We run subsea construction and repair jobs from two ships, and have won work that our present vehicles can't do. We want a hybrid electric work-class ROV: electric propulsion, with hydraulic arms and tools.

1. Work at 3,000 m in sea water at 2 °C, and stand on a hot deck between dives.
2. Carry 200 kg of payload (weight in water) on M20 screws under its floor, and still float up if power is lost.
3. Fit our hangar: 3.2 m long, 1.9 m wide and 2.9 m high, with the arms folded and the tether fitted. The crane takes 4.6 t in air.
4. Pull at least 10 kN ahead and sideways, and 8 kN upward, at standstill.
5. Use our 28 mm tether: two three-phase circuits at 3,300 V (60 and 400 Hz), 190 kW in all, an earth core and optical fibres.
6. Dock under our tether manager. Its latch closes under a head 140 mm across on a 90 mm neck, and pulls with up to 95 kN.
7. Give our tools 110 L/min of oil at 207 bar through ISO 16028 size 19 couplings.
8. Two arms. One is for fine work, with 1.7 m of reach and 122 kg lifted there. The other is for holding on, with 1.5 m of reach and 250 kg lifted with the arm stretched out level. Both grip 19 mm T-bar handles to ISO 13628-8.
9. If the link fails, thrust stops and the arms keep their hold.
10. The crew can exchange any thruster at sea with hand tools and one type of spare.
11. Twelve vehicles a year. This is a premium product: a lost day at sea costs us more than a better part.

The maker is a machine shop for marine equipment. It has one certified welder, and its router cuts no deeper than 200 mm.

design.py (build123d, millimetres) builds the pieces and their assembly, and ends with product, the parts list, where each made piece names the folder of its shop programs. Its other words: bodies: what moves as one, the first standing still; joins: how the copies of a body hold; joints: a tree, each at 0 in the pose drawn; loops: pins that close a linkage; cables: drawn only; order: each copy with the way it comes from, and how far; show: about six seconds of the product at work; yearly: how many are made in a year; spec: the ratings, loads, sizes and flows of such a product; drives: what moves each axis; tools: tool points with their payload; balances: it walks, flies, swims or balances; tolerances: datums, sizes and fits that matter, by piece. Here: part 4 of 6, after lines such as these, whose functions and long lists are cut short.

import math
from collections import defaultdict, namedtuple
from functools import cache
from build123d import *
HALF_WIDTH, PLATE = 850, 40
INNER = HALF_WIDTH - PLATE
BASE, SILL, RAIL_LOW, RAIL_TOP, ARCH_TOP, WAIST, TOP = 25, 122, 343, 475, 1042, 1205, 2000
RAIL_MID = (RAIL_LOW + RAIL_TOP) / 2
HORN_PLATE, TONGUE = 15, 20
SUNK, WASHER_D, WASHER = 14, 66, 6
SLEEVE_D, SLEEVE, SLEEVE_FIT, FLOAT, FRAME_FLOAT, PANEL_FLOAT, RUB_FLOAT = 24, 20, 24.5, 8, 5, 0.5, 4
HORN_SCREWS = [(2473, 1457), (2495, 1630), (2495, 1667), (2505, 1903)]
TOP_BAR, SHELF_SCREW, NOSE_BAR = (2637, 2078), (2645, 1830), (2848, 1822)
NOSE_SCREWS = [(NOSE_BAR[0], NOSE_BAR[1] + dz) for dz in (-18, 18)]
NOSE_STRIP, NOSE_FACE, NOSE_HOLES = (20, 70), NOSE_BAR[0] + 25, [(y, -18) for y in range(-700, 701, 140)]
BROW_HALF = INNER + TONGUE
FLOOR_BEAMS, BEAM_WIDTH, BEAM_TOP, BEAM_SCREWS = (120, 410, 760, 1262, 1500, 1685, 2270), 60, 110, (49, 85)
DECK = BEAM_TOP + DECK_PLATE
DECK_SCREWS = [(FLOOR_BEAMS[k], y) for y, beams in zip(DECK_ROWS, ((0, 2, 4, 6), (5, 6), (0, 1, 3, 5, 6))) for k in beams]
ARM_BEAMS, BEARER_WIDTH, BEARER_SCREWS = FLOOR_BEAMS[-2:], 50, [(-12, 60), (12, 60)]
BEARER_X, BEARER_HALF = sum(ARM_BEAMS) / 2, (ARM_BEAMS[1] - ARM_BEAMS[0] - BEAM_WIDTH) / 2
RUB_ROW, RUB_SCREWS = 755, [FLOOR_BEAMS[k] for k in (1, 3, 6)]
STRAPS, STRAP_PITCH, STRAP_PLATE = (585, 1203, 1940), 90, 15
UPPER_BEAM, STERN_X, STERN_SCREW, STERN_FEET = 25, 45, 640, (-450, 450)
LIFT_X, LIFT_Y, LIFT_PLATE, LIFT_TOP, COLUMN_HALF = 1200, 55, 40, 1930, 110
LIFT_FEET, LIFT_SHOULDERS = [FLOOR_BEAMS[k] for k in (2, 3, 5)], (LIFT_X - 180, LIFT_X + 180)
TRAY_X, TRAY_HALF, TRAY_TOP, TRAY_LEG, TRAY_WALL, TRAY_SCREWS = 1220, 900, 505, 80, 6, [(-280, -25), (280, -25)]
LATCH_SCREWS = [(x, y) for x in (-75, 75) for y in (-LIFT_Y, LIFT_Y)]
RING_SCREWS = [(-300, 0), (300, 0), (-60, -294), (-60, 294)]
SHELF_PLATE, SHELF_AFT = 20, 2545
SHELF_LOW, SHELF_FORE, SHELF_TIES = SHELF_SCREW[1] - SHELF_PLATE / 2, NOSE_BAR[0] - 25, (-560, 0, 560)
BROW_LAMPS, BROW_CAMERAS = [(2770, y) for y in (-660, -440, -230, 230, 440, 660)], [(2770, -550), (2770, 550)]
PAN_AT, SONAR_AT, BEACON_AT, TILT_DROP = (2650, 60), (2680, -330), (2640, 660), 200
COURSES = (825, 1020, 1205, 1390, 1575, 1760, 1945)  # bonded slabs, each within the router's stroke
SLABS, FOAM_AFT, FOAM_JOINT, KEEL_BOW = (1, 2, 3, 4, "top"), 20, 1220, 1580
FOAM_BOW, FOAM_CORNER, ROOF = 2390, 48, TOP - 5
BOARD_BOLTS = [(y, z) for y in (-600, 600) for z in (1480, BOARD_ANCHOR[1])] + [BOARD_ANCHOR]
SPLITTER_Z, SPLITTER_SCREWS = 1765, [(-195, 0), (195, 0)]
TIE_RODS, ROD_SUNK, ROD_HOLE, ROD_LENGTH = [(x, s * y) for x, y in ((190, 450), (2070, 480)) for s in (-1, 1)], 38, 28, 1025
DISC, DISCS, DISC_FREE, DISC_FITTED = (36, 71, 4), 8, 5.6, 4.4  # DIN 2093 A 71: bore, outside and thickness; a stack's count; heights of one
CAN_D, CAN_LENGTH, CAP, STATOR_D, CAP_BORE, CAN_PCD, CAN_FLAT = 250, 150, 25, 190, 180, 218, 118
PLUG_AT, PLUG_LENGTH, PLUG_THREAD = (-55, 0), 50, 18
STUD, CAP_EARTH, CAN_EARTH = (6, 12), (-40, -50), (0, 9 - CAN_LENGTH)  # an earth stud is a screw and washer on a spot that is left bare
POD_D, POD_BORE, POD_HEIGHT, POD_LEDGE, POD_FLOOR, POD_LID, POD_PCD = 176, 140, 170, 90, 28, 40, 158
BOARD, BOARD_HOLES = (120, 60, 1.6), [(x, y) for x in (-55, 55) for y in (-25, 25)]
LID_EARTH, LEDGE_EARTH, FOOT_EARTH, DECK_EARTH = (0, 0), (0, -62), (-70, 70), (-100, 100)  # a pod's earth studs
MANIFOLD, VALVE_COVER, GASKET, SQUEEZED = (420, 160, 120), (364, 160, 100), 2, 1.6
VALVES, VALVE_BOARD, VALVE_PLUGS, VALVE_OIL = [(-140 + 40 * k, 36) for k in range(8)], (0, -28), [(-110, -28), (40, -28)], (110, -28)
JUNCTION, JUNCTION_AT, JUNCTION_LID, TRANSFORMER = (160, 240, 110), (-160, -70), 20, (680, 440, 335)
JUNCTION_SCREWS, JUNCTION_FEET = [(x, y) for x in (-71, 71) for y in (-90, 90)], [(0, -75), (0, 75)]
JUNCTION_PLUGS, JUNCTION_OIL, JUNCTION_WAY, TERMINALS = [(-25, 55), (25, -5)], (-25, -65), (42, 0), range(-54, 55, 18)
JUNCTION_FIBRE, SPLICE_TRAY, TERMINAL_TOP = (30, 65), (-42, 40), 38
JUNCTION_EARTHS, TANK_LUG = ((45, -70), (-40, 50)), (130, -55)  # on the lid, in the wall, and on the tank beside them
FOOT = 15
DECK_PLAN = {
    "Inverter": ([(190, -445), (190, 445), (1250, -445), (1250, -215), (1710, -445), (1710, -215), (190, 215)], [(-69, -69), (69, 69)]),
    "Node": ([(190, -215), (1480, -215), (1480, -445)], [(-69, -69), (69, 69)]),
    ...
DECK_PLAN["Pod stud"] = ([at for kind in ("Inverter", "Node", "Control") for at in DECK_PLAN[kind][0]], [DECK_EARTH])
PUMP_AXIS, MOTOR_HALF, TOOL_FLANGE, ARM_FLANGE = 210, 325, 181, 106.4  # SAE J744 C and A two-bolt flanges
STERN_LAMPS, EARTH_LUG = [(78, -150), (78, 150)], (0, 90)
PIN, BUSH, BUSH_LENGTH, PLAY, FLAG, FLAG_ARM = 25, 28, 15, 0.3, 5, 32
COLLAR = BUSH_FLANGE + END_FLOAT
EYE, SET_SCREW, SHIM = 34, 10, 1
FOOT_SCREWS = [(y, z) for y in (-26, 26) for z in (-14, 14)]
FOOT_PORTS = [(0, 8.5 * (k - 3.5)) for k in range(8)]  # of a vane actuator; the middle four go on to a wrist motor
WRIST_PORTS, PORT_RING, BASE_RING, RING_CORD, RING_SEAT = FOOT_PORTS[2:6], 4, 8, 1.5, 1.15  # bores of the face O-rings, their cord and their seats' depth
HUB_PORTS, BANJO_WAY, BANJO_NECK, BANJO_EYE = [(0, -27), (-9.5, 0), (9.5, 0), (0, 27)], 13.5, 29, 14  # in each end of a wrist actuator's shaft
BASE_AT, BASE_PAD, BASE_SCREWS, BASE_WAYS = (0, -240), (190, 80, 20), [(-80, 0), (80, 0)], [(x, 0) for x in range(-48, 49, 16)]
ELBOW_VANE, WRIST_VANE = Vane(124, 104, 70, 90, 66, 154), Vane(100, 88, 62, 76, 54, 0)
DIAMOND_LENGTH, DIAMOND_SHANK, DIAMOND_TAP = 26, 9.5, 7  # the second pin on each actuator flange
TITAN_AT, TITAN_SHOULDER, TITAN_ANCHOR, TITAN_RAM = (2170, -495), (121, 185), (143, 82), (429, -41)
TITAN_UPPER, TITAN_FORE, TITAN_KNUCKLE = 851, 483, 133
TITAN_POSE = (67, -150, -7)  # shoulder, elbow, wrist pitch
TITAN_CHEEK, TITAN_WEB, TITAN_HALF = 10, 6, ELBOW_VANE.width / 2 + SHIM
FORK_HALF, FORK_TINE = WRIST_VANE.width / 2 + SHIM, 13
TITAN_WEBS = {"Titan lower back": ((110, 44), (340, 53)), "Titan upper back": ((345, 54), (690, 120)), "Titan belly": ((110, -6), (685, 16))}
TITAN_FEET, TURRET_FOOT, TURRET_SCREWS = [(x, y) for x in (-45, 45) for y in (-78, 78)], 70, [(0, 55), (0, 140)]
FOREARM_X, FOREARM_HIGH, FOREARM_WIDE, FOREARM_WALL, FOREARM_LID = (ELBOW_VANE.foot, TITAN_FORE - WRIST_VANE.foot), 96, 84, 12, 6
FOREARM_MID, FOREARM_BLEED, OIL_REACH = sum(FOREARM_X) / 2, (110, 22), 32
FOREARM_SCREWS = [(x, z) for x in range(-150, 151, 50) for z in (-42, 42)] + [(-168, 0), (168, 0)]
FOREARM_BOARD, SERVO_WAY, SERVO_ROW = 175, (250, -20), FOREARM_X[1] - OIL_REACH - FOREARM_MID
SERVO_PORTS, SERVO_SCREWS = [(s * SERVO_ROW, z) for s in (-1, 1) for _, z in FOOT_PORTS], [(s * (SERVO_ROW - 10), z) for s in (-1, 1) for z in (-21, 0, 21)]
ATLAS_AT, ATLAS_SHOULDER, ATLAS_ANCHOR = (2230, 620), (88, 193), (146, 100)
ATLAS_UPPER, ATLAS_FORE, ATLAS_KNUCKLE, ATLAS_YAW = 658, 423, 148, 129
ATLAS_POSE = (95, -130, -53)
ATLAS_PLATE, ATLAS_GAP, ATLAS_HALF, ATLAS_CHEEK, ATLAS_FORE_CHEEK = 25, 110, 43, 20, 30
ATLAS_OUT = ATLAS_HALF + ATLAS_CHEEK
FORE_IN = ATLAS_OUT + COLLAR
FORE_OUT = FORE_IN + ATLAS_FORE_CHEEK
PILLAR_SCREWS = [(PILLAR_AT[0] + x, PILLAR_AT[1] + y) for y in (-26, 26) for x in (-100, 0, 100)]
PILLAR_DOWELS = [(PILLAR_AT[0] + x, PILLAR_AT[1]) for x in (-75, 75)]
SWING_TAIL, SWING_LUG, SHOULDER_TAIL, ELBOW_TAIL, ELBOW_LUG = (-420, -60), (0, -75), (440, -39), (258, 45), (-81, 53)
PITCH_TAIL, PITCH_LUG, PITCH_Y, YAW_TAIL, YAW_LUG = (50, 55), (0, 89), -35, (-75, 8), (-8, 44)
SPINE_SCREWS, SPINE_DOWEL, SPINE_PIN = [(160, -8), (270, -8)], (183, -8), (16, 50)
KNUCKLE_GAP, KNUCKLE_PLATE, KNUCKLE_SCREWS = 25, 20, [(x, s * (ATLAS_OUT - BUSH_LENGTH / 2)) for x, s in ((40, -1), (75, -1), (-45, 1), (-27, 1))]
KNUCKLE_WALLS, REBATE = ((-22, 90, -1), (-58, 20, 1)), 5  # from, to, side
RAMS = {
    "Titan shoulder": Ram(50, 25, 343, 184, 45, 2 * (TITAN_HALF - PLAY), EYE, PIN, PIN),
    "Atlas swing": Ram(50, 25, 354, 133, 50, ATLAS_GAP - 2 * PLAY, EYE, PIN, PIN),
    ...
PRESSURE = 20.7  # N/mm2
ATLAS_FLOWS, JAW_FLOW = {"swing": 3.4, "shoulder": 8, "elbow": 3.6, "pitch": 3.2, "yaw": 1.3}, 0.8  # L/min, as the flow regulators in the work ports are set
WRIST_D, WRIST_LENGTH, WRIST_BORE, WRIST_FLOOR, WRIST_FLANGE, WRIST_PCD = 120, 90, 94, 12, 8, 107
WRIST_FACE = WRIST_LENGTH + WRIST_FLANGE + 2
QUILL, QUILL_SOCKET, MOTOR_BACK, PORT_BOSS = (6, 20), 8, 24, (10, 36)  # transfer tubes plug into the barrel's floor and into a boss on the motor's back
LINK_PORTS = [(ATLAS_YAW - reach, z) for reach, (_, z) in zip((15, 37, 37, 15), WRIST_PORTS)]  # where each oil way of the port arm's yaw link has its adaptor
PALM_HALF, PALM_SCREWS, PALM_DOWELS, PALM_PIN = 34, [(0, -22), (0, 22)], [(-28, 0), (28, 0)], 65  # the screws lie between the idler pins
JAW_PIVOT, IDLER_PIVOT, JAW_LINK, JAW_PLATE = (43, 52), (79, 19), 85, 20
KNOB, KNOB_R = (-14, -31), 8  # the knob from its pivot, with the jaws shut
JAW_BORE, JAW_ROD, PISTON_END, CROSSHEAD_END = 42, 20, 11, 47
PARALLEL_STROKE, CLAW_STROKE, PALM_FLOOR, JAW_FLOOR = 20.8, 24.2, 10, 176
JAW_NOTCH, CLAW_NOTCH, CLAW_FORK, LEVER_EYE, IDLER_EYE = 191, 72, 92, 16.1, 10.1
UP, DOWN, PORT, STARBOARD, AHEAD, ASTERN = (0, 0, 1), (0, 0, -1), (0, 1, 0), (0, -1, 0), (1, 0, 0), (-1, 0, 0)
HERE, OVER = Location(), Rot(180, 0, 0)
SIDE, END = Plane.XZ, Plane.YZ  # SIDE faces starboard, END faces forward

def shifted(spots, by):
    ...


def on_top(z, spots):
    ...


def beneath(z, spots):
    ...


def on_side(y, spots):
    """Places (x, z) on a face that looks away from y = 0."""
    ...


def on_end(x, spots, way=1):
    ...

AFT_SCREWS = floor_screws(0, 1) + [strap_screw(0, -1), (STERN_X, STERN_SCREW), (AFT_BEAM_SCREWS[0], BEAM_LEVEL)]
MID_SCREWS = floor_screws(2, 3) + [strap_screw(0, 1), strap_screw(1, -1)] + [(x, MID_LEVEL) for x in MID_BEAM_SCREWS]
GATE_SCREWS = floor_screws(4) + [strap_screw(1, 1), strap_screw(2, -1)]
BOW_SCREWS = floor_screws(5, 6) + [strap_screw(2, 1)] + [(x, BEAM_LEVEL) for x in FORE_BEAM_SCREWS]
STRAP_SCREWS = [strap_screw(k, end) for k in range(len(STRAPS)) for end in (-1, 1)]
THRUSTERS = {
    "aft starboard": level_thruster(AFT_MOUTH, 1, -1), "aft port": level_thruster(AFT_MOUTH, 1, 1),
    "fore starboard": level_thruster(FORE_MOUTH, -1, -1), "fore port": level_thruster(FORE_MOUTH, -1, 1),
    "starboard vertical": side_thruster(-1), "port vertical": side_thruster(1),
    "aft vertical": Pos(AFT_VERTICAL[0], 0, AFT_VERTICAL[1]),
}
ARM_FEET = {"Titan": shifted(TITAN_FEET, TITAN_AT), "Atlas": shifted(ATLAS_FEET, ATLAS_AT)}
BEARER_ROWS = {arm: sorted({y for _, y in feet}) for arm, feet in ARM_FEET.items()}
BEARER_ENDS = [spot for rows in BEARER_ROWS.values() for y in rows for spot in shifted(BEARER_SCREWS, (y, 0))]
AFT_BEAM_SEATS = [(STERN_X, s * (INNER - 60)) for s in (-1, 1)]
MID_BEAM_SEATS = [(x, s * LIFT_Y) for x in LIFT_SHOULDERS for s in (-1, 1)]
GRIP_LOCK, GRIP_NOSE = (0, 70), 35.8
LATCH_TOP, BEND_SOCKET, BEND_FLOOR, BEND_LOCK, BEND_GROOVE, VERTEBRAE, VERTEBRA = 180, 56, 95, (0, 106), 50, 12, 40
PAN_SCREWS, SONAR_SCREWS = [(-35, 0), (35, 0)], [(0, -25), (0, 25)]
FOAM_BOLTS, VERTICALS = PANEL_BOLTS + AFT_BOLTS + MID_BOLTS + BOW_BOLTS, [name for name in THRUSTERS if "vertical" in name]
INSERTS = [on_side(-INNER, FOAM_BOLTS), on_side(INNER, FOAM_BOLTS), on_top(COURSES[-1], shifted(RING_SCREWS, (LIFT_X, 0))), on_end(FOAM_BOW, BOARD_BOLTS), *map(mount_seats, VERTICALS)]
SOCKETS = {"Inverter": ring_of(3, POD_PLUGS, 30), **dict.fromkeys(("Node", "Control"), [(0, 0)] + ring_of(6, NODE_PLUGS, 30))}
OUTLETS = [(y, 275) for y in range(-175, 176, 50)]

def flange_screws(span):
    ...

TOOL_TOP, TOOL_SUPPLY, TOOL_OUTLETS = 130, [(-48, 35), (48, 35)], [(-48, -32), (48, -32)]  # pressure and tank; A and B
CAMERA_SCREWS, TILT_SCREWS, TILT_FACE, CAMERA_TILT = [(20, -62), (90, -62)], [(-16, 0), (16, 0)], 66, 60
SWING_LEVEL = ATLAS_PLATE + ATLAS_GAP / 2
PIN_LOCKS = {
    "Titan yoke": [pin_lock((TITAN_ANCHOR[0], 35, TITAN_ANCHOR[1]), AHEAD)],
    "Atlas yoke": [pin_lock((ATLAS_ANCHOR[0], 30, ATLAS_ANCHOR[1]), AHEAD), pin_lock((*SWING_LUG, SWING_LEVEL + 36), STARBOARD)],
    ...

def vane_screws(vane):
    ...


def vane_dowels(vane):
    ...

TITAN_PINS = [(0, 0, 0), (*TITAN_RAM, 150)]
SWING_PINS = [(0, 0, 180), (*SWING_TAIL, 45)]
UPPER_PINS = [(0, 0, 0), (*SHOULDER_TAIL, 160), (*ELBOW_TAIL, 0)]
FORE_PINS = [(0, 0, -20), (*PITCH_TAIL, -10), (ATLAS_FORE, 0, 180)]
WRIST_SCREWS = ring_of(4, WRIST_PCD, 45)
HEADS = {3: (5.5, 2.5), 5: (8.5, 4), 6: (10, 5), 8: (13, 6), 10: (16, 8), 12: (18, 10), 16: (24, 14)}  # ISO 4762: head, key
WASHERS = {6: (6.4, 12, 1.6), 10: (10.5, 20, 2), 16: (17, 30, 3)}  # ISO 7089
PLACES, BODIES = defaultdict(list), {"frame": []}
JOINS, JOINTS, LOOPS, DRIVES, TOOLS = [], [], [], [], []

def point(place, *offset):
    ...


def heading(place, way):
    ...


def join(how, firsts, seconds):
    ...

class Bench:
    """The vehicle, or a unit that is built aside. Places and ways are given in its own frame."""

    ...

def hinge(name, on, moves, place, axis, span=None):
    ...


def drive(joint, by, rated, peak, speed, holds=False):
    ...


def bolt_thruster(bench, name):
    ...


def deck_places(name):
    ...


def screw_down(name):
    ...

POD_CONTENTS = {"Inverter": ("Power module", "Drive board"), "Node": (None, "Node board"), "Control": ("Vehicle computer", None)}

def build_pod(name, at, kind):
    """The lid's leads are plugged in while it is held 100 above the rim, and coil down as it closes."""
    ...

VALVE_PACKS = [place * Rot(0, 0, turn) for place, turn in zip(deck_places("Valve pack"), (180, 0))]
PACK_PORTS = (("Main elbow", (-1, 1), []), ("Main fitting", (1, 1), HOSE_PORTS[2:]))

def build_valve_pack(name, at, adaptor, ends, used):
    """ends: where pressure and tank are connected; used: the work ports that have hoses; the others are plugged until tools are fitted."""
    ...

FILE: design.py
PUMP_UNIT, SPLITTER = deck_places("Pump motor")[0], Pos(FOAM_BOW + PLATE, 0, SPLITTER_Z)
TANK = deck_places("Transformer")[0] * Rot(0, 0, 180)
JUNCTION_BOX = TANK * Pos(*JUNCTION_AT, TRANSFORMER[2] + SQUEEZED)


def build_floor():
    ROV.put("Arm beam", [Pos(x, 0, 0) for x in ARM_BEAMS])
    for arm, rows in BEARER_ROWS.items():
        ROV.put(f"{arm} bearer", [Pos(BEARER_X, y, 0) for y in rows])
    for x, way in zip(ARM_BEAMS, (-1, 1)):
        ROV.screw(12, 90, on_end(x + way * BEAM_WIDTH / 2, BEARER_ENDS, way))
    ROV.put("Floor beam", [Pos(x, 0, 0) for x in FLOOR_BEAMS if x not in ARM_BEAMS])
    ROV.put("Deck starboard", [Pos(0, 0, BEAM_TOP)])
    ROV.put("Deck port", [Pos(0, 0, BEAM_TOP)])
    ROV.fit("Deck screw", on_top(DECK, [(x, s * y) for x, y in DECK_SCREWS for s in (-1, 1)]))
    ROV.put("Lift plate", [Pos(0, s * LIFT_Y, 0) * SIDE.location for s in (-1, 1)])
    ROV.screw(16, 120, beneath(BASE, [(x, s * LIFT_Y) for x in LIFT_FEET for s in (-1, 1)]))
    ROV.put("Stern frame", [Pos(STERN_X, 0, 0) * Rot(0, -90, 0)])
    ROV.screw(12, 40, beneath(BEAM_TOP, [(STERN_X, y) for y in STERN_FEET]))
    ROV.put("Rub strip", [Pos(0, s * RUB_ROW, 0) for s in (-1, 1)], DOWN)
    ROV.screw_on_washers(10, 30, beneath(13, [(x, s * RUB_ROW) for x in RUB_SCREWS for s in (-1, 1)]))


def build_machinery():
    pumps, box = Bench("pump unit", PUMP_UNIT), Bench("transformer unit", JUNCTION_BOX)
    pumps.put("Pump motor")
    pumps.put("Tool pump", [Pos(MOTOR_HALF, 0, PUMP_AXIS)], AHEAD)
    pumps.screw(16, 45, on_end(MOTOR_HALF + 20, flange_screws(TOOL_FLANGE)))
    pumps.put("Arm pump", [Pos(-MOTOR_HALF, 0, PUMP_AXIS) * Rot(0, 0, 180)], ASTERN)
    pumps.screw(10, 40, on_end(-MOTOR_HALF - 20, flange_screws(ARM_FLANGE), -1))
    ROV.take(pumps)
    screw_down("Pump motor")
    lid = Bench("junction lid with penetrators", JUNCTION_BOX * Pos(0, 0, JUNCTION[2] + SQUEEZED))
    box.put("Transformer", [Pos(-JUNCTION_AT[0], -JUNCTION_AT[1], -TRANSFORMER[2] - SQUEEZED)])
    box.put("Junction gasket", [Pos(0, 0, -SQUEEZED)])
    box.put("Junction box")
    box.put("Terminal block", [Pos(0, 0, FOOT)])
    box.screw(10, 40, on_top(FOOT + 10, JUNCTION_FEET))
    box.put("Junction gasket", [Pos(0, 0, JUNCTION[2])])
    lid.put("Junction lid")
    lid.fit("Mains connector", on_top(JUNCTION_LID, JUNCTION_PLUGS))
    lid.fit("Fibre connector", on_top(JUNCTION_LID, [JUNCTION_FIBRE]))
    lid.fit("Hose fitting", on_top(JUNCTION_LID, [JUNCTION_OIL]))
    lid.screw_on_washers(*STUD, on_top(JUNCTION_LID, JUNCTION_EARTHS[:1]))
    box.take(lid, UP, 40)  # the cores are made fast while it is held 150 above the rim
    box.screw(8, 35, on_top(JUNCTION[2] + SQUEEZED + JUNCTION_LID, JUNCTION_SCREWS))
    box.screw_on_washers(*STUD, on_end(JUNCTION[0] / 2, JUNCTION_EARTHS[1:]))
    ROV.take(box)
    screw_down("Transformer")
    ROV.screw_on_washers(10, 20, deck_places("Earth stud") + [pod * Pos(*DECK_EARTH) for pod in deck_places("Pod stud")])
    for kind in POD_CONTENTS:
        for k, at in enumerate(deck_places(kind), 1):
            ROV.take(build_pod(f"{kind.lower()} {k}", at, kind))
        screw_down(kind)
    for hand, at, ports in zip(("starboard", "port"), VALVE_PACKS, PACK_PORTS):
        ROV.take(build_valve_pack(f"{hand} valve pack", at, *ports))
        ROV.screw_on_washers(10, 140, [at * p for p in on_top(MANIFOLD[2], DECK_PLAN["Valve pack"][1])], 330)
    for name in ("Reservoir", "Compensator", "Large compensator", "Filter", "Tool valve", "Gyro", "Doppler log", "Depth gauge", "Bow camera", "Anode"):
        ROV.put(name, deck_places(name))
        screw_down(name)
    ROV.fit("Tool coupler", [deck_places("Tool valve")[0] * p for p in on_top(TOOL_TOP, TOOL_OUTLETS)], 80)
    for side in (-1, 1):
        face = side * (LIFT_Y + LIFT_PLATE / 2)
        ROV.put("Cable tray", [Pos(TRAY_X, face, TRAY_TOP) * Rot(0, 0, 90 + 90 * side) * OVER])
        ROV.screw(10, 30, on_side(face + side * TRAY_WALL, shifted(TRAY_SCREWS, (TRAY_X, TRAY_TOP))))


def build_frame():
    ROV.put("Mid beam", [Pos(0, 0, COURSES[0] - UPPER_BEAM)], travel=1200)
    ROV.screw(12, 40, on_top(COURSES[0] - SUNK, MID_BEAM_SEATS))
    beams = {}
    for end in ("aft", "fore"):
        beams[end] = Bench(f"{end} beam with thrusters")
        beams[end].put(f"{end.title()} beam", [Pos(0, 0, COURSES[1] - UPPER_BEAM)])
        for hand in ("starboard", "port"):
            bolt_thruster(beams[end], f"{end} {hand}")
    beams["aft"].put("Lamp", [p * Rot(0, 0, 180) for p in on_top(COURSES[1] - UPPER_BEAM, STERN_LAMPS)], DOWN)
    beams["aft"].screw(12, 35, on_top(COURSES[1] - SUNK, STERN_LAMPS))
    ROV.take(beams["aft"], UP, 600)
    ROV.screw(12, 35, on_top(COURSES[1] - SUNK, AFT_BEAM_SEATS))
    for side, hand in ((-1, "starboard"), (1, "port")):
        for piece in ("Aft frame", "Mid frame", "Bow post", "Bay gate"):
            ROV.put(f"{piece} {hand}", [Pos(0, side * INNER, 0) * SIDE.location], (0, side, 0))
        ROV.put("Rail strap", on_side(side * (INNER - STRAP_PLATE), [(x, RAIL_MID) for x in STRAPS]), UP, 60)
    ROV.take(beams["fore"], UP, 600)
    for side in (-1, 1):  # left slack until the foam is in
        ROV.screw(12, 50, on_side(side * (HALF_WIDTH - SUNK), [p for p in AFT_SCREWS + MID_SCREWS + BOW_SCREWS + GATE_SCREWS if p not in STRAP_SCREWS]))
        ROV.screw(12, 40, on_side(side * (HALF_WIDTH - SUNK), STRAP_SCREWS))


def bolt_to_foam(seats):
    """Tightened to 40 N m, as is every screw that goes into an insert."""
    ROV.fit("Foam sleeve", seats, 50)
    ROV.fit("Wide washer", [seat * Pos(0, 0, SLEEVE) for seat in seats])
    ROV.fit("Foam bolt", [seat * Pos(0, 0, SLEEVE + WASHER) for seat in seats], 80)


def build_foam():
    pack = Bench("foam pack")
    below, tongue, blocks = pack.put("Foam keel") * 2, pack.put("Foam tongue", come=AHEAD), []
    for slab in SLABS:
        course = pack.put(f"Foam aft {slab}") + pack.put(f"Foam fore {slab}", travel=250)
        JOINS.extend([a, b, "glue"] for a, b in (*zip(course, below), course))
        below = course
        blocks.append(course)
    join("glue", tongue, blocks[0][1:])
    for seats in INSERTS:
        for insert, seat in zip(pack.fit("Foam insert", seats, 80), seats):
            JOINS.append([insert, blocks[sum(z < seat.position.Z for z in COURSES[2:-1])][seat.position.X > FOAM_JOINT], "glue"])
    ROV.take(pack, UP, 1300)
    ROV.put("Roof aft")
    ROV.put("Roof fore")
    ROV.fit("Tie rod", on_top(COURSES[1] - UPPER_BEAM + 2 + ROD_LENGTH, TIE_RODS), ROD_LENGTH)
    ROV.fit("Wide washer", on_top(ROOF - ROD_SUNK, TIE_RODS), 80)
    stacks, high = on_top(ROOF - ROD_SUNK + WASHER, TIE_RODS), DISCS * DISC_FITTED
    ROV.fit("Spring stack", stacks, 80)
    ROV.fit("Spring guide", [p * Pos(0, 0, high) for p in stacks], 80)
    ROV.fit("Tie rod nut", [p * Pos(0, 0, high + WASHER) for p in stacks])
    ROV.put("Bow board", [END.offset(FOAM_BOW).location], AHEAD, 160)
    bolt_to_foam(on_end(FOAM_BOW, BOARD_BOLTS))
    ROV.put("Splitter", [SPLITTER], AHEAD)
    ROV.screw(10, 45, [SPLITTER * p for p in on_end(FOOT, SPLITTER_SCREWS)])
    latch = Bench("latch head with tether grip", Pos(LIFT_X, 0, LIFT_TOP))
    latch.put("Latch head")
    latch.put("Tether grip", come=DOWN)
    latch.fit("Set screw M6x20", on_end(GRIP_NOSE / 2 + 20, [GRIP_LOCK]))
    ROV.take(latch)
    ROV.screw(16, 70, on_top(LIFT_TOP + 30, shifted(LATCH_SCREWS, (LIFT_X, 0))))
    ROV.put("Docking ring", [Pos(LIFT_X, 0, ROOF)], travel=130)
    ROV.screw_on_washers(16, 100, on_top(ROOF + 10, shifted(RING_SCREWS, (LIFT_X, 0))))
    ROV.put("Bend restrictor", [latch.at])
    ROV.fit("Set screw M6x20", [latch.at * p for p in on_end(BEND_GROOVE / 2 + 20, [BEND_LOCK])])
    for name in VERTICALS:
        bolt_thruster(ROV, name)
    for side, hand in ((-1, "starboard"), (1, "port")):
        ROV.put(f"Side panel {hand}", [Pos(0, side * INNER, 0) * SIDE.location], (0, side, 0))
        bolt_to_foam(on_side(side * INNER, FOAM_BOLTS))


PAN = Pos(*PAN_AT, SHELF_LOW)
TILT = PAN * Pos(0, 0, -TILT_DROP) * Rot(0, CAMERA_TILT, 0)


def build_brow():
    brow, camera = Bench("brow"), Bench("zoom camera", TILT * SIDE.offset(TILT_FACE).location, "camera tilt")
    brow.put("Brow shelf", [Pos(0, 0, SHELF_LOW)])
    brow.put("Nose bar", [Pos(NOSE_BAR[0], 0, NOSE_BAR[1])], AHEAD)
    brow.put("Nose strip", [Pos(NOSE_FACE + NOSE_STRIP[0] / 2, 0, NOSE_BAR[1])], AHEAD)
    brow.screw(10, 90, on_end(NOSE_FACE + NOSE_STRIP[0], [(y, SHELF_SCREW[1]) for y in SHELF_TIES]))
    top = SHELF_LOW + SHELF_PLATE
    brow.put("Sonar", on_top(top, [SONAR_AT]))
    brow.screw(10, 35, beneath(SHELF_LOW, shifted(SONAR_SCREWS, SONAR_AT)))
    brow.put("Beacon", on_top(top, [BEACON_AT]))
    brow.screw(12, 40, beneath(SHELF_LOW, [BEACON_AT]))
    brow.put("Lamp", on_top(SHELF_LOW, BROW_LAMPS), DOWN)
    brow.put("Brow camera", on_top(SHELF_LOW, BROW_CAMERAS), DOWN)
    brow.screw(12, 40, on_top(top, BROW_LAMPS + BROW_CAMERAS))
    base, body, shaft = brow.step([brow.copy("Pan base", PAN), brow.copy("Pan body", PAN, "camera pan"), brow.copy("Tilt shaft", TILT, "camera tilt")], DOWN, 100)
    brow.screw(10, 35, on_top(top, shifted(PAN_SCREWS, PAN_AT)))
    camera.put("Camera arm")
    camera.put("Zoom camera", [Pos(0, 0, 10)])
    camera.screw(8, 20, beneath(0, CAMERA_SCREWS))
    brow.take(camera, STARBOARD, 40)
    brow.screw(8, 20, [camera.at * p for p in on_top(10, TILT_SCREWS)], "camera tilt")
    hinge("camera pan", "frame", "camera pan", PAN * Pos(0, 0, -50), UP, (-90, 90))
    hinge("camera tilt", "camera pan", "camera tilt", TILT, STARBOARD, (CAMERA_TILT - 90, CAMERA_TILT + 30))
    drive("camera pan", (base, body), 30, 50, 30, True)
    drive("camera tilt", (body, shaft), 30, 50, 30, True)
    brow.put("Horn starboard", [Pos(0, -BROW_HALF, 0) * SIDE.location], STARBOARD)
    brow.put("Top bar", [Pos(TOP_BAR[0], 0, TOP_BAR[1])])
    brow.put("Horn port", [Pos(0, BROW_HALF, 0) * SIDE.location], PORT)
    for side in (-1, 1):
        brow.fit("Horn screw", on_side(side * (BROW_HALF + HORN_PLATE), NOSE_SCREWS + [TOP_BAR, SHELF_SCREW]))
    ROV.take(brow, AHEAD)
    for side in (-1, 1):
        ROV.fit("Horn screw", on_side(side * (BROW_HALF + HORN_PLATE), HORN_SCREWS))


def pitched(at, spot, angle):
    """The frame of the next link: at (x, z) of this one, raised by the angle."""
    return at * Pos(spot[0], 0, spot[1]) * Rot(0, -angle, 0)


def flag_pin(bench, piece, place, body):
    """A pin with its welded keeper, and the screw that holds the keeper."""
    pin = Bench(f"keeper pin {len(PLACES['Pin flag']) + 1}", place, body)
    join("weld", pin.put(piece), pin.put("Pin flag", travel=20))  # TIG
    bench.take(pin, heading(place, UP), 200)
    bench.screw(8, 14, [place * Pos(FLAG_ARM, 0, FLAG)], body)


def pin_place(link, y, pin):
    return link * on_side(y, [pin[:2]])[0] * Rot(0, 0, pin[2] * (1 if y < 0 else -1))


def press_bushes(bench, host, places, body=None, piece="Bush"):
    join("press", bench.fit(piece, places, 35, body), host)


def lock_pins(bench, piece, place, body):
    bench.fit(f"Set screw M6x{SET_SCREW}", [place * lock for lock in PIN_LOCKS[piece]], 25, body)


def fit_ram(bench, name, tail, tail_body, eye, eye_body, axis, come, travel):
    """A cylinder between two pins: its rod hangs on the eye's pin, and its barrel closes the loop."""
    ram, along = RAMS[name], Vector(*eye) - Vector(*tail)
    at, out = Plane(tail, x_dir=along, z_dir=along.cross(Vector(*axis))).location, along.length - ram.closed
    rod, barrel = f"{name} rod", f"{name} barrel"
    parts = bench.step([bench.copy(barrel, at, barrel), bench.copy(rod, at * Pos(along.length, 0, 0), rod)], come, travel)
    JOINTS.append({"name": f"{name} eye", "type": "hinge", "on": eye_body, "moves": rod, "at": eye, "axis": axis})
    JOINTS.append({"name": f"{name} stroke", "type": "slide", "on": rod, "moves": barrel, "at": point(at, ram.closed - ram.neck, 0, 0), "axis": heading(at, ASTERN),
                   "range": [round(-out, 2), round(ram.stroke - out, 2)]})
    LOOPS.append({"between": [barrel, tail_body], "at": tail, "axis": axis})
    return parts


def ram_force(bore, rod=0):
    return PRESSURE * math.pi * (bore ** 2 - rod ** 2) / 4


def ram_levers(joint, fixed, lug):
    """With the arm stretched level, where it is rated, and at the best angle. The lever shortens toward both ends of the range."""
    fixed, lug = Vector(fixed) - Vector(joint), Vector(lug)
    return fixed.cross(lug).length / (fixed - lug).length, min(fixed.length, lug.length)


def ram_torque(name, joint, fixed, lug, pulls):
    """N m at both levers, in the way that lifts or in the weaker way."""
    return [round(ram_force(RAMS[name].bore, RAMS[name].rod * pulls) * lever / 1000, -1) for lever in ram_levers(joint, fixed, lug)]


def ram_speed(bore, flow):
    """mm/s on the full bore, from L/min."""
    return flow * 1e6 / 60 / (math.pi * bore ** 2 / 4)


def build_wrist(arm, name, wrist, torque, stroke):
    """Barrel, roll motor, palm and crosshead. Gives the frame of the hand, and the palm."""
    yaw, roll, piston = f"{name} wrist", f"{name} hand", f"{name} jaw piston"
    axis, hand, ahead = wrist * END.location, wrist * Pos(WRIST_FACE, 0, 0), heading(wrist, AHEAD)
    arm.put("Wrist barrel", [axis], ahead, body=yaw)
    arm.fit("Screw M10x25", [axis * p for p in on_top(WRIST_FLOOR, FOOT_SCREWS)], 110, yaw)
    arm.fit("Transfer tube", [axis * p for p in on_top(WRIST_FLOOR - QUILL_SOCKET, WRIST_PORTS)], 110, yaw)
    motor = Bench(f"{name} wrist motor with O-ring", axis, yaw)
    case, spindle, ram = motor.unit({"Wrist motor": yaw, "Wrist spindle": roll, "Jaw piston": piston})
    motor.put("Wrist O-ring", [Pos(0, 0, WRIST_LENGTH - 6)], DOWN, 80)
    arm.take(motor, ahead, 100)
    arm.screw(5, 16, [axis * p for p in on_top(WRIST_LENGTH + WRIST_FLANGE - 5, WRIST_SCREWS)], yaw)
    palm = arm.put("Palm", [hand], ahead, body=roll)
    dowel, diamond = on_end(PALM_FLOOR, PALM_DOWELS)
    join("press", arm.fit("Flange dowel", [hand * dowel], 110, roll) + arm.fit("Diamond pin", [hand * diamond * Rot(0, 0, 90)], 110, roll), palm)
    arm.fit("Screw M10x45", [hand * p for p in on_end(30, PALM_SCREWS)], 110, roll)
    arm.put("Crosshead", [hand], ahead, body=piston)
    arm.fit("Screw M12x55", [hand * p for p in on_end(CROSSHEAD_END, [(0, 0)])], 110, piston)
    hinge(f"{name} roll", yaw, roll, hand * Pos(-20, 0, 0), AHEAD)
    JOINTS.append({"name": f"{name} jaw", "type": "slide", "on": roll, "moves": piston, "at": point(hand), "axis": ahead, "range": [0, stroke]})
    drive(f"{name} roll", (case, spindle), torque, torque, 210, True)
    drive(f"{name} jaw", (spindle, ram), round(ram_force(JAW_BORE, JAW_ROD), -2), round(ram_force(JAW_BORE), -2), round(ram_speed(JAW_BORE, JAW_FLOW)), True)  # it pulls to grip
    return hand, palm


def hang_lever(arm, name, piece, side, body, palm):
    """A jaw lever on its dowel, with its knob in the crosshead."""
    pivot = side * Pos(*JAW_PIVOT)
    arm.put(piece, [pivot], heading(side, PORT), body=body)
    join("press", arm.fit("Jaw pivot", [pivot * Pos(0, 0, PALM_PIN / 2)], 75, f"{name} hand"), palm)
    hinge(body, f"{name} hand", body, pivot, UP)
    LOOPS.append({"type": "slot", "between": [f"{name} jaw piston", body], "at": point(pivot, *KNOB), "axis": heading(side, UP), "along": heading(side, PORT)})


TITAN_BASE = Pos(*TITAN_AT, DECK)
BASE_BLOCK = TITAN_BASE * Pos(*BASE_AT, BASE_PAD[2])
TITAN_ARM = pitched(TITAN_BASE, TITAN_SHOULDER, TITAN_POSE[0])
TITAN_FOREARM = pitched(TITAN_ARM, (TITAN_UPPER, 0), TITAN_POSE[1])
TITAN_PITCH = pitched(TITAN_FOREARM, (TITAN_FORE, 0), TITAN_POSE[2])
TITAN_YAW = TITAN_PITCH * Pos(TITAN_KNUCKLE, 0, 0) * Rot(90, 0, 0)

def build_titan_forearm():
    fore, half = Bench("Titan forearm unit", TITAN_FOREARM, "Titan forearm"), FOREARM_WIDE / 2
    fore.put("Titan forearm")

    def seal(end, way):
        fore.fit("Foot O-ring", on_end(end - 0.55 * way, [(0, 0)], -way))
        fore.seal_ports("Port O-ring", on_end(end, FOOT_PORTS, -way))

    def screw_foot(end, way):
        for side in (-1, 1):
            fore.put("Screw M10x30", on_end(end + way * FOOT, [p for p in FOOT_SCREWS if p[0] * side > 0], way), [(35 * way, 0, 0), (0, 50 * side, 0)])

    seal(FOREARM_X[0], 1)
    elbow = fore.step([fore.copy("Elbow actuator shaft", pitched(HERE, (0, 0), -TITAN_POSE[1]), "Titan upper arm"), fore.copy("Elbow actuator case", HERE)], ASTERN, 100)
    screw_foot(FOREARM_X[0], 1)  # the driver passes through the screw holes of the wrist end, which is still open
    seal(FOREARM_X[1], -1)
    pitch = fore.step([fore.copy("Wrist actuator case", pitched(HERE, (TITAN_FORE, 0), 180)),
                       fore.copy("Wrist actuator shaft", pitched(HERE, (TITAN_FORE, 0), TITAN_POSE[2]), "Titan knuckle")], AHEAD, 100)
    screw_foot(FOREARM_X[1], -1)  # a ball-ended driver reaches these through the open sides, 5 degrees off their axes
    fore.fit("Arm board", on_side(-4, [(FOREARM_BOARD, 0)]), 50)
    fore.fit("Screw M3x8", on_side(-4 - BOARD[2], shifted(BOARD_HOLES, (FOREARM_BOARD, 0))), 50)
    fore.seal_ports("Port O-ring", on_side(4, shifted(SERVO_PORTS, (FOREARM_MID, 0))))
    fore.fit("Servo valve block", on_side(4, [(FOREARM_MID, 0)]), 50)
    fore.fit("Screw M5x16", on_side(13, shifted(SERVO_SCREWS, (FOREARM_MID, 0))), 50)
    for side in (-1, 1):
        fore.fit("Forearm gasket", on_side(side * half, [(FOREARM_MID, 0)]))
        fore.fit("Forearm cover", on_side(side * (half + SQUEEZED), [(FOREARM_MID, 0)]))
        fore.fit("Cover screw", on_side(side * (half + SQUEEZED + FOREARM_LID), shifted(FOREARM_SCREWS, (FOREARM_MID, 0))))
    fore.fit("Small plug", on_top(FOREARM_HIGH / 2, [FOREARM_BLEED]), 20)  # it takes 1.3 L of oil, held 0.7 bar over the sea: 8 N/mm2 in the covers
    drive("Titan elbow", elbow, 1400, 1600, 45, True)
    drive("Titan pitch", pitch, 700, 800, 90, True)
    return fore


def shim_fork(bench, piece, vane, at, come, body):
    bench.put(piece, [at * SIDE.offset(y).location for y in (vane.width / 2, -vane.width / 2 - SHIM)], come, 110, body)


def pin_tine(bench, tine, vane, at, y, body):
    """A round dowel, flush with the tine's outer face at y, locates the actuator's shaft. A diamond pin clocks it, its shank sunk to the inner face."""
    dowel, diamond = vane_dowels(vane)
    sunk = math.copysign(vane.width / 2 + SHIM + DIAMOND_SHANK, y)
    join("press", bench.fit("Flange dowel", [pin_place(at, y, (*dowel, 0))], body=body), tine)
    join("press", bench.fit("Diamond pin", [pin_place(at, sunk, (*diamond, vane.turn))], body=body), tine)


def build_titan():
    arm, upper = Bench("Titan"), Bench("Titan upper arm weldment", TITAN_ARM, "Titan upper arm")
    turret, out = "Titan turret", TITAN_HALF + TITAN_CHEEK
    drive("Titan azimuth", arm.unit({"Azimuth post": None, "Azimuth case": turret}, TITAN_BASE), 1400, 1600, 45, True)
    arm.seal_ports("Base O-ring", [BASE_BLOCK * p for p in on_top(0, BASE_WAYS)])
    arm.put("Base valve block", [BASE_BLOCK])
    arm.fit("Screw M10x30", [BASE_BLOCK * p for p in on_top(FOOT, BASE_SCREWS)], 130)
    yoke = arm.put("Titan yoke", [TITAN_BASE], AHEAD, body=turret)
    arm.fit("Screw M16x45", [TITAN_BASE * p for p in on_end(TURRET_FOOT + 20, TURRET_SCREWS)], 140, turret)
    press_bushes(arm, yoke, [TITAN_BASE * on_side(s * (TITAN_HALF - COLLAR), [TITAN_SHOULDER])[0] for s in (-1, 1)], turret)
    anchor = pitched(TITAN_BASE, TITAN_ANCHOR, 0)
    ram = fit_ram(arm, "Titan shoulder", point(pitched(TITAN_ARM, TITAN_RAM, 0)), upper.body, point(anchor), turret, PORT, AHEAD, 120)
    arm.put("Dowel 25x100", [anchor * SIDE.offset(-50).location], STARBOARD, 120, turret)
    lock_pins(arm, "Titan yoke", TITAN_BASE, turret)
    cheeks = upper.put("Titan cheek outer", [Pos(0, -TITAN_HALF, 0) * SIDE.location])
    webs = [upper.put(name, [pitched(HERE, a, math.degrees(math.atan2(b[1] - a[1], b[0] - a[0])))], PORT)[0] for name, (a, b) in TITAN_WEBS.items()]
    cheeks = cheeks + upper.put("Titan cheek inner", [Pos(0, TITAN_HALF, 0) * SIDE.location], PORT)
    join("weld", webs, cheeks)  # TIG under argon
    arm.take(upper, heading(TITAN_ARM, AHEAD), 550)
    for pin in TITAN_PINS:
        flag_pin(arm, "Link pin", pin_place(TITAN_ARM, -out, pin), upper.body)
    arm.take(build_titan_forearm(), AHEAD)
    elbow = TITAN_ARM * Pos(TITAN_UPPER, 0, 0)
    shim_fork(arm, "Elbow shim", ELBOW_VANE, elbow, heading(elbow, AHEAD), upper.body)
    for side, cheek, cover in zip((-1, 1), cheeks, ("Elbow cover", "Elbow cover inner")):
        pin_tine(arm, [cheek], ELBOW_VANE, elbow, side * out, upper.body)
        arm.fit(cover, [pin_place(elbow, side * out, (0, 0, ELBOW_VANE.turn))], body=upper.body)
        arm.screw(10, 35, [elbow * p for p in on_side(side * (out + 10), vane_screws(ELBOW_VANE))], upper.body)
    knuckle, fork = "Titan knuckle", FORK_HALF + FORK_TINE
    forks = arm.put("Titan knuckle", [TITAN_PITCH], heading(TITAN_PITCH, AHEAD), 120, knuckle)
    yaw = arm.unit({"Wrist actuator shaft": knuckle, "Wrist actuator case": "Titan wrist"}, TITAN_YAW, heading(TITAN_YAW, AHEAD), 120)
    for at in (TITAN_PITCH, TITAN_YAW):
        shim_fork(arm, "Wrist shim", WRIST_VANE, at, heading(at, UP), knuckle)
        for side in (-1, 1):
            pin_tine(arm, forks, WRIST_VANE, at, side * fork, knuckle)
    arm.screw(10, 30, [at * p for at in (TITAN_PITCH, TITAN_YAW) for s in (-1, 1) for p in on_side(s * fork, vane_screws(WRIST_VANE))], knuckle)
    ports = [[at * p for s in (-1, 1) for p in on_side(s * WRIST_VANE.width / 2, HUB_PORTS)] for at in (TITAN_PITCH, TITAN_YAW * OVER)]
    arm.fit("Banjo", [p for hub in ports for p in hub[:-1]], 50, knuckle)
    arm.fit("Wrist penetrator", [hub[-1] for hub in ports], 50, knuckle)
    hinge("Titan azimuth", "frame", turret, TITAN_BASE * Pos(0, 0, 100), UP, (-120, 120))
    hinge("Titan shoulder", turret, upper.body, TITAN_ARM, STARBOARD, (-42 - TITAN_POSE[0], 78 - TITAN_POSE[0]))
    hinge("Titan elbow", upper.body, "Titan forearm", TITAN_FOREARM, STARBOARD, (-152 - TITAN_POSE[1], 118 - TITAN_POSE[1]))
    hinge("Titan pitch", "Titan forearm", knuckle, TITAN_PITCH, STARBOARD, (-90 - TITAN_POSE[2], 90 - TITAN_POSE[2]))
    hinge("Titan yaw", knuckle, "Titan wrist", TITAN_YAW, PORT, (-90, 90))
    drive("Titan shoulder", ram, *ram_torque("Titan shoulder", TITAN_SHOULDER, TITAN_ANCHOR, TITAN_RAM, False), 35, True)
    drive("Titan yaw", yaw, 700, 800, 90, True)
    arm.fit("Foot O-ring", [TITAN_YAW * p for p in on_end(WRIST_VANE.foot - 0.55, [(0, 0)])], body="Titan wrist")
    arm.seal_ports("Port O-ring", [TITAN_YAW * p for p in on_end(WRIST_VANE.foot, FOOT_PORTS)], True, "Titan wrist")  # the barrel blanks the outer four
    hand, palm = build_wrist(arm, "Titan", TITAN_YAW * Pos(WRIST_VANE.foot, 0, 0), 170, PARALLEL_STROKE)
    for k, side in enumerate((hand, hand * OVER), 1):
        lever, idler, jaw = (f"Titan {part} {k}" for part in ("lever", "idler", "finger"))
        arm.put("Jaw idler", [side * Pos(*IDLER_PIVOT)], heading(side, AHEAD), body=idler)
        join("press", arm.fit("Idler pivot", [side * Pos(*IDLER_PIVOT, PALM_PIN / 2)], 75, "Titan hand"), palm)
        hang_lever(arm, "Titan", "Jaw lever", side, lever, palm)
        tips = [side * Pos(x + JAW_LINK, y) for x, y in (JAW_PIVOT, IDLER_PIVOT)]
        finger = arm.put("Parallel jaw", [side], heading(side, AHEAD), body=jaw)
        join("press", arm.fit("Finger pivot", [tip * Pos(0, 0, 20) for tip in tips], 50, jaw), finger)
        hinge(idler, "Titan hand", idler, side * Pos(*IDLER_PIVOT), UP)
        hinge(jaw, lever, jaw, tips[0], UP)
        LOOPS.append({"between": [idler, jaw], "at": point(tips[1]), "axis": heading(side, UP)})
    TOOLS.append({"on": palm[0], "at": point(hand, JAW_NOTCH, 0, 0), "payload_kg": 122})
    ROV.take(arm, AHEAD, 500)
    ROV.fit("Washer M16", on_top(DECK + FOOT, ARM_FEET["Titan"]), 260)
    ROV.put("Screw M16x70", on_top(DECK + FOOT + WASHERS[16][2], ARM_FEET["Titan"]), [(0, 0, 320), (320, 0, 0)])


ATLAS_BASE = Pos(*ATLAS_AT, DECK)
ATLAS_ARM = pitched(ATLAS_BASE, ATLAS_SHOULDER, ATLAS_POSE[0])
ATLAS_FOREARM = pitched(ATLAS_ARM, (ATLAS_UPPER, 0), ATLAS_POSE[1])
ATLAS_PITCH = pitched(ATLAS_FOREARM, (ATLAS_FORE, 0), ATLAS_POSE[2])
ATLAS_WRIST = ATLAS_PITCH * Pos(ATLAS_KNUCKLE, 0, 0)
LINK_ADAPTORS = [ATLAS_WRIST * (HERE if z > 0 else OVER) * Pos(x, 0, KNUCKLE_GAP - COLLAR) for x, z in LINK_PORTS]


def build_atlas():
    arm, rams = Bench("Atlas"), {}
    turret, upper, fore, knuckle, wrist = (f"Atlas {link}" for link in ("turret", "upper arm", "forearm", "knuckle", "wrist"))
    roof = 2 * ATLAS_PLATE + ATLAS_GAP

    yoke = arm.put("Atlas yoke", [ATLAS_BASE], body=turret)
    ends = on_top(roof - ATLAS_PLATE - COLLAR, [(0, 0)]) + beneath(ATLAS_PLATE + COLLAR, [(0, 0)])
    press_bushes(arm, yoke, [ATLAS_BASE * p for p in ends], turret, "King bush")
    press_bushes(arm, yoke, [ATLAS_BASE * on_side(s * (ATLAS_HALF - COLLAR), [ATLAS_SHOULDER])[0] for s in (-1, 1)], turret)
    rams["swing"] = fit_ram(arm, "Atlas swing", point(ATLAS_BASE, *SWING_TAIL, SWING_LEVEL), "frame", point(ATLAS_BASE, *SWING_LUG, SWING_LEVEL), turret, UP, ASTERN, 80)
    arm.put("Dowel 25x100", [ATLAS_BASE * Pos(*SWING_LUG, SWING_LEVEL - 50)], UP, 120, turret)
    anchor = pitched(ATLAS_BASE, ATLAS_ANCHOR, 0)
    rams["shoulder"] = fit_ram(arm, "Atlas shoulder", point(pitched(ATLAS_ARM, SHOULDER_TAIL, 0)), upper, point(anchor), turret, PORT, AHEAD, 100)
    arm.put("Dowel 25x80", [anchor * SIDE.offset(-40).location], PORT, 100, turret)
    lock_pins(arm, "Atlas yoke", ATLAS_BASE, turret)
    arm.put("Atlas sole", [ATLAS_BASE], DOWN)
    arm.put("Atlas pillar", [ATLAS_BASE * Pos(0, 0, ATLAS_PLATE)], PORT)
    bridge = arm.put("Atlas bridge", [ATLAS_BASE * Pos(0, 0, roof - ATLAS_PLATE)], ASTERN)
    join("press", arm.fit("Pillar dowel", [ATLAS_BASE * p for p in on_top(roof - 5, PILLAR_DOWELS)], 170), bridge)
    arm.screw_on_washers(16, 160, [ATLAS_BASE * p for p in on_top(roof, PILLAR_SCREWS)])
    for piece, (x, y, turn) in zip(("King pin", "Swing pin"), SWING_PINS):
        flag_pin(arm, piece, ATLAS_BASE * Pos(x, y, roof) * Rot(0, 0, turn), "frame")

    boom = arm.put("Atlas upper arm", [ATLAS_ARM], heading(ATLAS_ARM, AHEAD), 560, upper)
    press_bushes(arm, boom, [ATLAS_ARM * on_side(s * ATLAS_OUT, [(ATLAS_UPPER, 0)])[0] for s in (-1, 1)], upper)
    arm.put("Atlas spine", [ATLAS_FOREARM], heading(ATLAS_ARM, AHEAD), 250, fore)
    lug = pitched(ATLAS_FOREARM, ELBOW_LUG, 0)
    rams["elbow"] = fit_ram(arm, "Atlas elbow", point(pitched(ATLAS_ARM, ELBOW_TAIL, 0)), upper, point(lug), fore, PORT, ASTERN, 100)
    arm.put("Dowel 25x80", [lug * SIDE.offset(-40).location], PORT, 100, fore)
    lock_pins(arm, "Atlas spine", ATLAS_FOREARM, fore)
    for pin in UPPER_PINS:
        flag_pin(arm, "Link pin", pin_place(ATLAS_ARM, -ATLAS_OUT, pin), upper)

    base = arm.put("Atlas knuckle", [ATLAS_PITCH], AHEAD, body=knuckle)
    press_bushes(arm, base, [ATLAS_PITCH * on_side(s * ATLAS_OUT, [(0, 0)])[0] for s in (-1, 1)], knuckle)
    above, below, ear = heading(ATLAS_PITCH, UP), heading(ATLAS_PITCH, DOWN), KNUCKLE_GAP - COLLAR
    link = Bench("Atlas yaw link with bushes", ATLAS_WRIST, wrist)
    press_bushes(link, link.put("Atlas yaw link"), on_top(ear, [(0, 0)]) + beneath(-ear, [(0, 0)]))
    arm.take(link, below, 100)
    rams["yaw"] = fit_ram(arm, "Atlas yaw", point(ATLAS_PITCH, *YAW_TAIL), knuckle, point(ATLAS_WRIST, *YAW_LUG), wrist, above, heading(ATLAS_PITCH, (-1, -0.17, 0)), 60)
    arm.put("Dowel 16x45", [ATLAS_WRIST * Pos(*YAW_LUG, -22.5)], below, 60, wrist)
    lock_pins(arm, "Atlas yaw link", ATLAS_WRIST, wrist)
    arm.put("Atlas knuckle cap", [ATLAS_PITCH], [tuple(heading(ATLAS_PITCH, move)) for move in ((0, 0, -2 * REBATE), (300, 0, 0))], body=knuckle)
    for piece, spot in (("Dowel 25x90", (ATLAS_KNUCKLE, 0)), ("Dowel 16x90", YAW_TAIL)):  # they bring the cap back to where it was reamed
        arm.fit(piece, [ATLAS_PITCH * Pos(*spot, -45)], 100, knuckle)
    arm.screw(8, 30, [ATLAS_PITCH * p for p in beneath(-KNUCKLE_GAP - KNUCKLE_PLATE, KNUCKLE_SCREWS)], knuckle)
    lug = ATLAS_PITCH * Pos(PITCH_LUG[0], PITCH_Y, PITCH_LUG[1])
    rams["pitch"] = fit_ram(arm, "Atlas pitch", point(ATLAS_FOREARM, PITCH_TAIL[0], PITCH_Y, PITCH_TAIL[1]), fore, point(lug), knuckle, PORT, heading(ATLAS_FOREARM, UP), 100)
    arm.put("Dowel 20x55", [lug * SIDE.offset(-27.5).location], STARBOARD, 70, knuckle)
    lock_pins(arm, "Atlas knuckle", ATLAS_PITCH, knuckle)
    for side, y in ((-1, FORE_IN), (1, -FORE_OUT)):
        cheek = arm.put("Atlas fore cheek", [ATLAS_FOREARM * SIDE.offset(y).location], (0, side, 0), body=fore)
        join("press", arm.fit("Spine dowel", [ATLAS_FOREARM * p for p in on_side(side * FORE_OUT, [SPINE_DOWEL])], 70, fore), cheek)
        arm.screw(12, 55, [ATLAS_FOREARM * p for p in on_side(side * FORE_OUT, SPINE_SCREWS)], fore)
        flag_pin(arm, "Stub pin", pin_place(ATLAS_FOREARM, side * FORE_OUT, FORE_PINS[2]), fore)
    for pin in FORE_PINS[:2]:
        flag_pin(arm, "Long pin", pin_place(ATLAS_FOREARM, -FORE_OUT, pin), fore)

    hinge("Atlas swing", "frame", turret, ATLAS_BASE * Pos(0, 0, SWING_LEVEL), UP, (-60, 60))
    hinge("Atlas shoulder", turret, upper, ATLAS_ARM, STARBOARD, (-32 - ATLAS_POSE[0], 103 - ATLAS_POSE[0]))
    hinge("Atlas elbow", upper, fore, ATLAS_FOREARM, STARBOARD, (-132 - ATLAS_POSE[1], 3 - ATLAS_POSE[1]))
    hinge("Atlas pitch", fore, knuckle, ATLAS_PITCH, STARBOARD, (-60 - ATLAS_POSE[2], 60 - ATLAS_POSE[2]))
    hinge("Atlas yaw", knuckle, wrist, ATLAS_WRIST, UP, (-60, 60))
    linkages = {"swing": ((0, 0), SWING_TAIL, SWING_LUG), "shoulder": (ATLAS_SHOULDER, ATLAS_ANCHOR, SHOULDER_TAIL), "elbow": ((ATLAS_UPPER, 0), ELBOW_TAIL, ELBOW_LUG),
                "pitch": ((ATLAS_FORE, 0), PITCH_TAIL, PITCH_LUG), "yaw": ((ATLAS_KNUCKLE, 0), YAW_TAIL, YAW_LUG)}
    for joint, linkage in linkages.items():
        speed = math.degrees(ram_speed(RAMS[f"Atlas {joint}"].bore, ATLAS_FLOWS[joint]) / ram_levers(*linkage)[0])
        drive(f"Atlas {joint}", rams[joint], *ram_torque(f"Atlas {joint}", *linkage, pulls=joint != "shoulder"), round(speed), True)
    arm.fit("Wrist fitting", LINK_ADAPTORS, body=wrist)
    arm.seal_ports("Port O-ring", [ATLAS_WRIST * p for p in on_end(ATLAS_YAW, WRIST_PORTS)], True, wrist)
    hand, palm = build_wrist(arm, "Atlas", ATLAS_WRIST * Pos(ATLAS_YAW, 0, 0), 205, CLAW_STROKE)
    for k, side in enumerate((hand, hand * OVER), 1):
        hang_lever(arm, "Atlas", "Claw", side, f"Atlas claw {k}", palm)
    TOOLS.append({"on": palm[0], "at": point(hand, JAW_PIVOT[0] + CLAW_NOTCH, 0, 0), "payload_kg": 250})
    ROV.take(arm, AHEAD, 700)
    ROV.screw_on_washers(16, 80, on_top(DECK + ATLAS_PLATE, ARM_FEET["Atlas"]))


ROV = Bench("vehicle")
for stage in (build_floor, build_machinery, build_frame, build_foam, build_brow, build_titan, build_atlas):
    stage()

# ======== Cables and hoses
# The tether has two three-phase circuits, each with its own contactor and insulation monitor on the ship, an earth core and the fibres.
#   It runs through its grip under the latch head to the junction box. 3.3 kV 60 Hz, 13 A goes on to the pump motor; 3.3 kV 400 Hz, 25 A
#   to the transformer. The earth core goes to both.
# Earth: each feed's earth ends on a stud in its inverter's lid, which is wired to the pod and to the motor cable; that ends on a stud in the motor's
#   cap and on the stator. Outside, straps tie junction box and lid to the tank, and tank, pods, motor cans and both decks to each other and the anodes.
# 600 V DC, 215 A from the transformer's rectifier: one fused feed of 45 A to each of the seven inverters, which share the 130 kW by software.
#   A drive board and its power module drive each thruster through one cable: three phases (50 A peak), earth, resolver and thermistor. No brakes.
# 24 V, 40 A and 120 V, 14 A go from the transformer to the control pod in cores of 6 and 2.5 mm2, and the fibres come from the junction box. Its computer takes
#   the cameras' and the sonar's Ethernet, and gives each of the three nodes one trunk: fused 24 V (10 A) and 120 V in cores of 1.5 mm2, RS-485 and the enable line.
# Each node port has its own fuse, switch and RS-485 transceiver: 3 A for a drive board, the tool valve, gyro, log, depth gauge, bow camera,
#   arm board or splitter (sonar, cameras, pan and tilt encoders), and 7 A for a valve pack (eight coils of 0.7 A at once).
#   The eight lamps (1.7 A each) dim by RS-485.
# The arm board reads the starboard arm's five resolvers and its cylinder's LVDT, and drives its seven servo valves: five in the forearm,
#   and those for azimuth and shoulder in the base valve block, with the isolating valve.
# Stop: the buttons on the ship open both contactors. Without its link the computer's watchdog drops the 24 V enable line, which blocks the
#   power modules, cuts the valve coils' supply and shuts the isolating valve; the lock valves then hold the arms.
#   Leak probes and the reservoirs' level switches reach the boards' alarm inputs.
# Oil at 207 bar. Tools, in 19 mm hose (7 m/s): port reservoir, tool pump, filter, tool valve and starboard pack side by side, filter, and back.
#   The tool valve's A and B give a tool the whole 125 L/min at their two couplings; the pack takes 88 at most (6 m/s in its galleries).
#   Arms: starboard reservoir, arm pump, filter, base valve block with the starboard arm and port pack with the port arm, filter, and back.
#   Each lock valve opens by itself at 220 bar, so an arm gives way when it is pushed too hard, or when its trapped oil swells on the way up.
#   Each pump's case drains straight to its own reservoir by a 10 mm hose: 6 L/min lose 0.2 bar in it.
# Compensators keep the oil 0.7 bar over the sea in: each valve pack; pump motor; transformer and junction box; tool valve, base valve block,
#   and the starboard forearm and wrist barrel.
# Outside the housings each line is a whole cable. Inside, CORE (6 mm2), WIRE (2.5 mm2) and EARTH are single cores, and the others whole leads.
CABLES = []
Lead = namedtuple("Lead", "d finish")
TETHER, MAINS, POWER, MOTOR, SIGNAL = Lead(28, "#e8c020 plastic"), Lead(22, "black rubber"), Lead(16, "black rubber"), Lead(18, "#e8c020 plastic"), Lead(9, "black rubber")
SUCTION, TOOL_HOSE, ARM_HOSE, TITAN_HOSE, SMALL_HOSE, WRIST_HOSE = (Lead(d, "black rubber") for d in (42, 28, 17, 13, 9, 7))  # bores of 32, 19, 10, 8, 5 and 4
CORE, LINK, PAIR, RIBBON = Lead(4.5, "red plastic"), Lead(4, "grey plastic"), Lead(2.5, "blue plastic"), Lead(1, "grey plastic")  # inside the housings
EARTH, STRAP, FIBRE = Lead(4.5, "#6aa82e plastic"), Lead(9, "#6aa82e plastic"), Lead(2, "yellow plastic")
WIRE, TRUNK = Lead(3.5, "red plastic"), Lead(6, "grey plastic")
TIE = Lead(2.5, "black plastic")
THIN_HOSE, TUBE = Lead(6, "black rubber"), Lead(4.8, "stainless steel")
BEND = 3.3  # radius, in diameters
STUD_TOP, STUD_SIDE = WASHERS[STUD[0]][2] + STUD[0], HEADS[STUD[0]][0] / 2


def lay(lead, *corners):
    """A cable through corners (x, y, z), or (x, y, z, body), rounded at each."""
    points, bodies = [Vector(*c[:3]) for c in corners], [(*c, "frame")[3] for c in corners]
    legs = [(b - a).normalized() for a, b in zip(points, points[1:])]
    through = [(bodies[0], points[0], legs[0])]
    for body, corner, come, go in zip(bodies[1:], points[1:], legs, legs[1:]):
        ease = BEND * lead.d * math.tan(math.radians(come.get_angle(go)) / 2)
        through += [(body, corner - come * ease, come), (body, corner + go * ease, go)]
    through.append((bodies[-1], points[-1], legs[-1]))
    CABLES.append({**lead._asdict(), "through": [[body, [round(v, 2) for v in at], [round(v, 4) for v in way]] for body, at, way in through]})


def link(lead, start, end, z, y=None):
    """From one terminal to another at height z: straight across, or along the lane at y."""
    (x0, y0), (x1, y1) = start[-1][:2], end[-1][:2]
    sweep = math.copysign(7 * lead.d, x1 - x0)
    lay(lead, *start, (x0, y0, z), *([(x0 + sweep, y, z), (x1 - sweep, y, z)] if y else []), (x1, y1, z), *end[::-1])


def on(place, *spots, body="frame"):
    return [(*point(place, *spot), body) for spot in spots]


def terminal(unit, k, *spots):
    return on(deck_places(unit)[k], *spots)


def socket(kind, k, number):
    return terminal(kind, k, (*SOCKETS[kind][number], POD_HEIGHT + POD_LID + PLUG_LENGTH))


def outlet(k):
    return on(TANK, *[(-TRANSFORMER[0] / 2 - out, *OUTLETS[k]) for out in (35, 92)])


def junction_top(spot, up=PLUG_LENGTH):
    return on(JUNCTION_BOX, (*spot, JUNCTION[2] + SQUEEZED + JUNCTION_LID + up))


def thruster_plug(name):
    return on(THRUSTERS[name], *[(*PLUG_AT, -CAN_LENGTH - CAP - PLUG_LENGTH - out) for out in (0, 63)])


def pack_top(k, spot=VALVE_PLUGS[0], up=PLUG_LENGTH):
    return on(VALVE_PACKS[k], (*spot, MANIFOLD[2] + SQUEEZED + VALVE_COVER[2] + up))
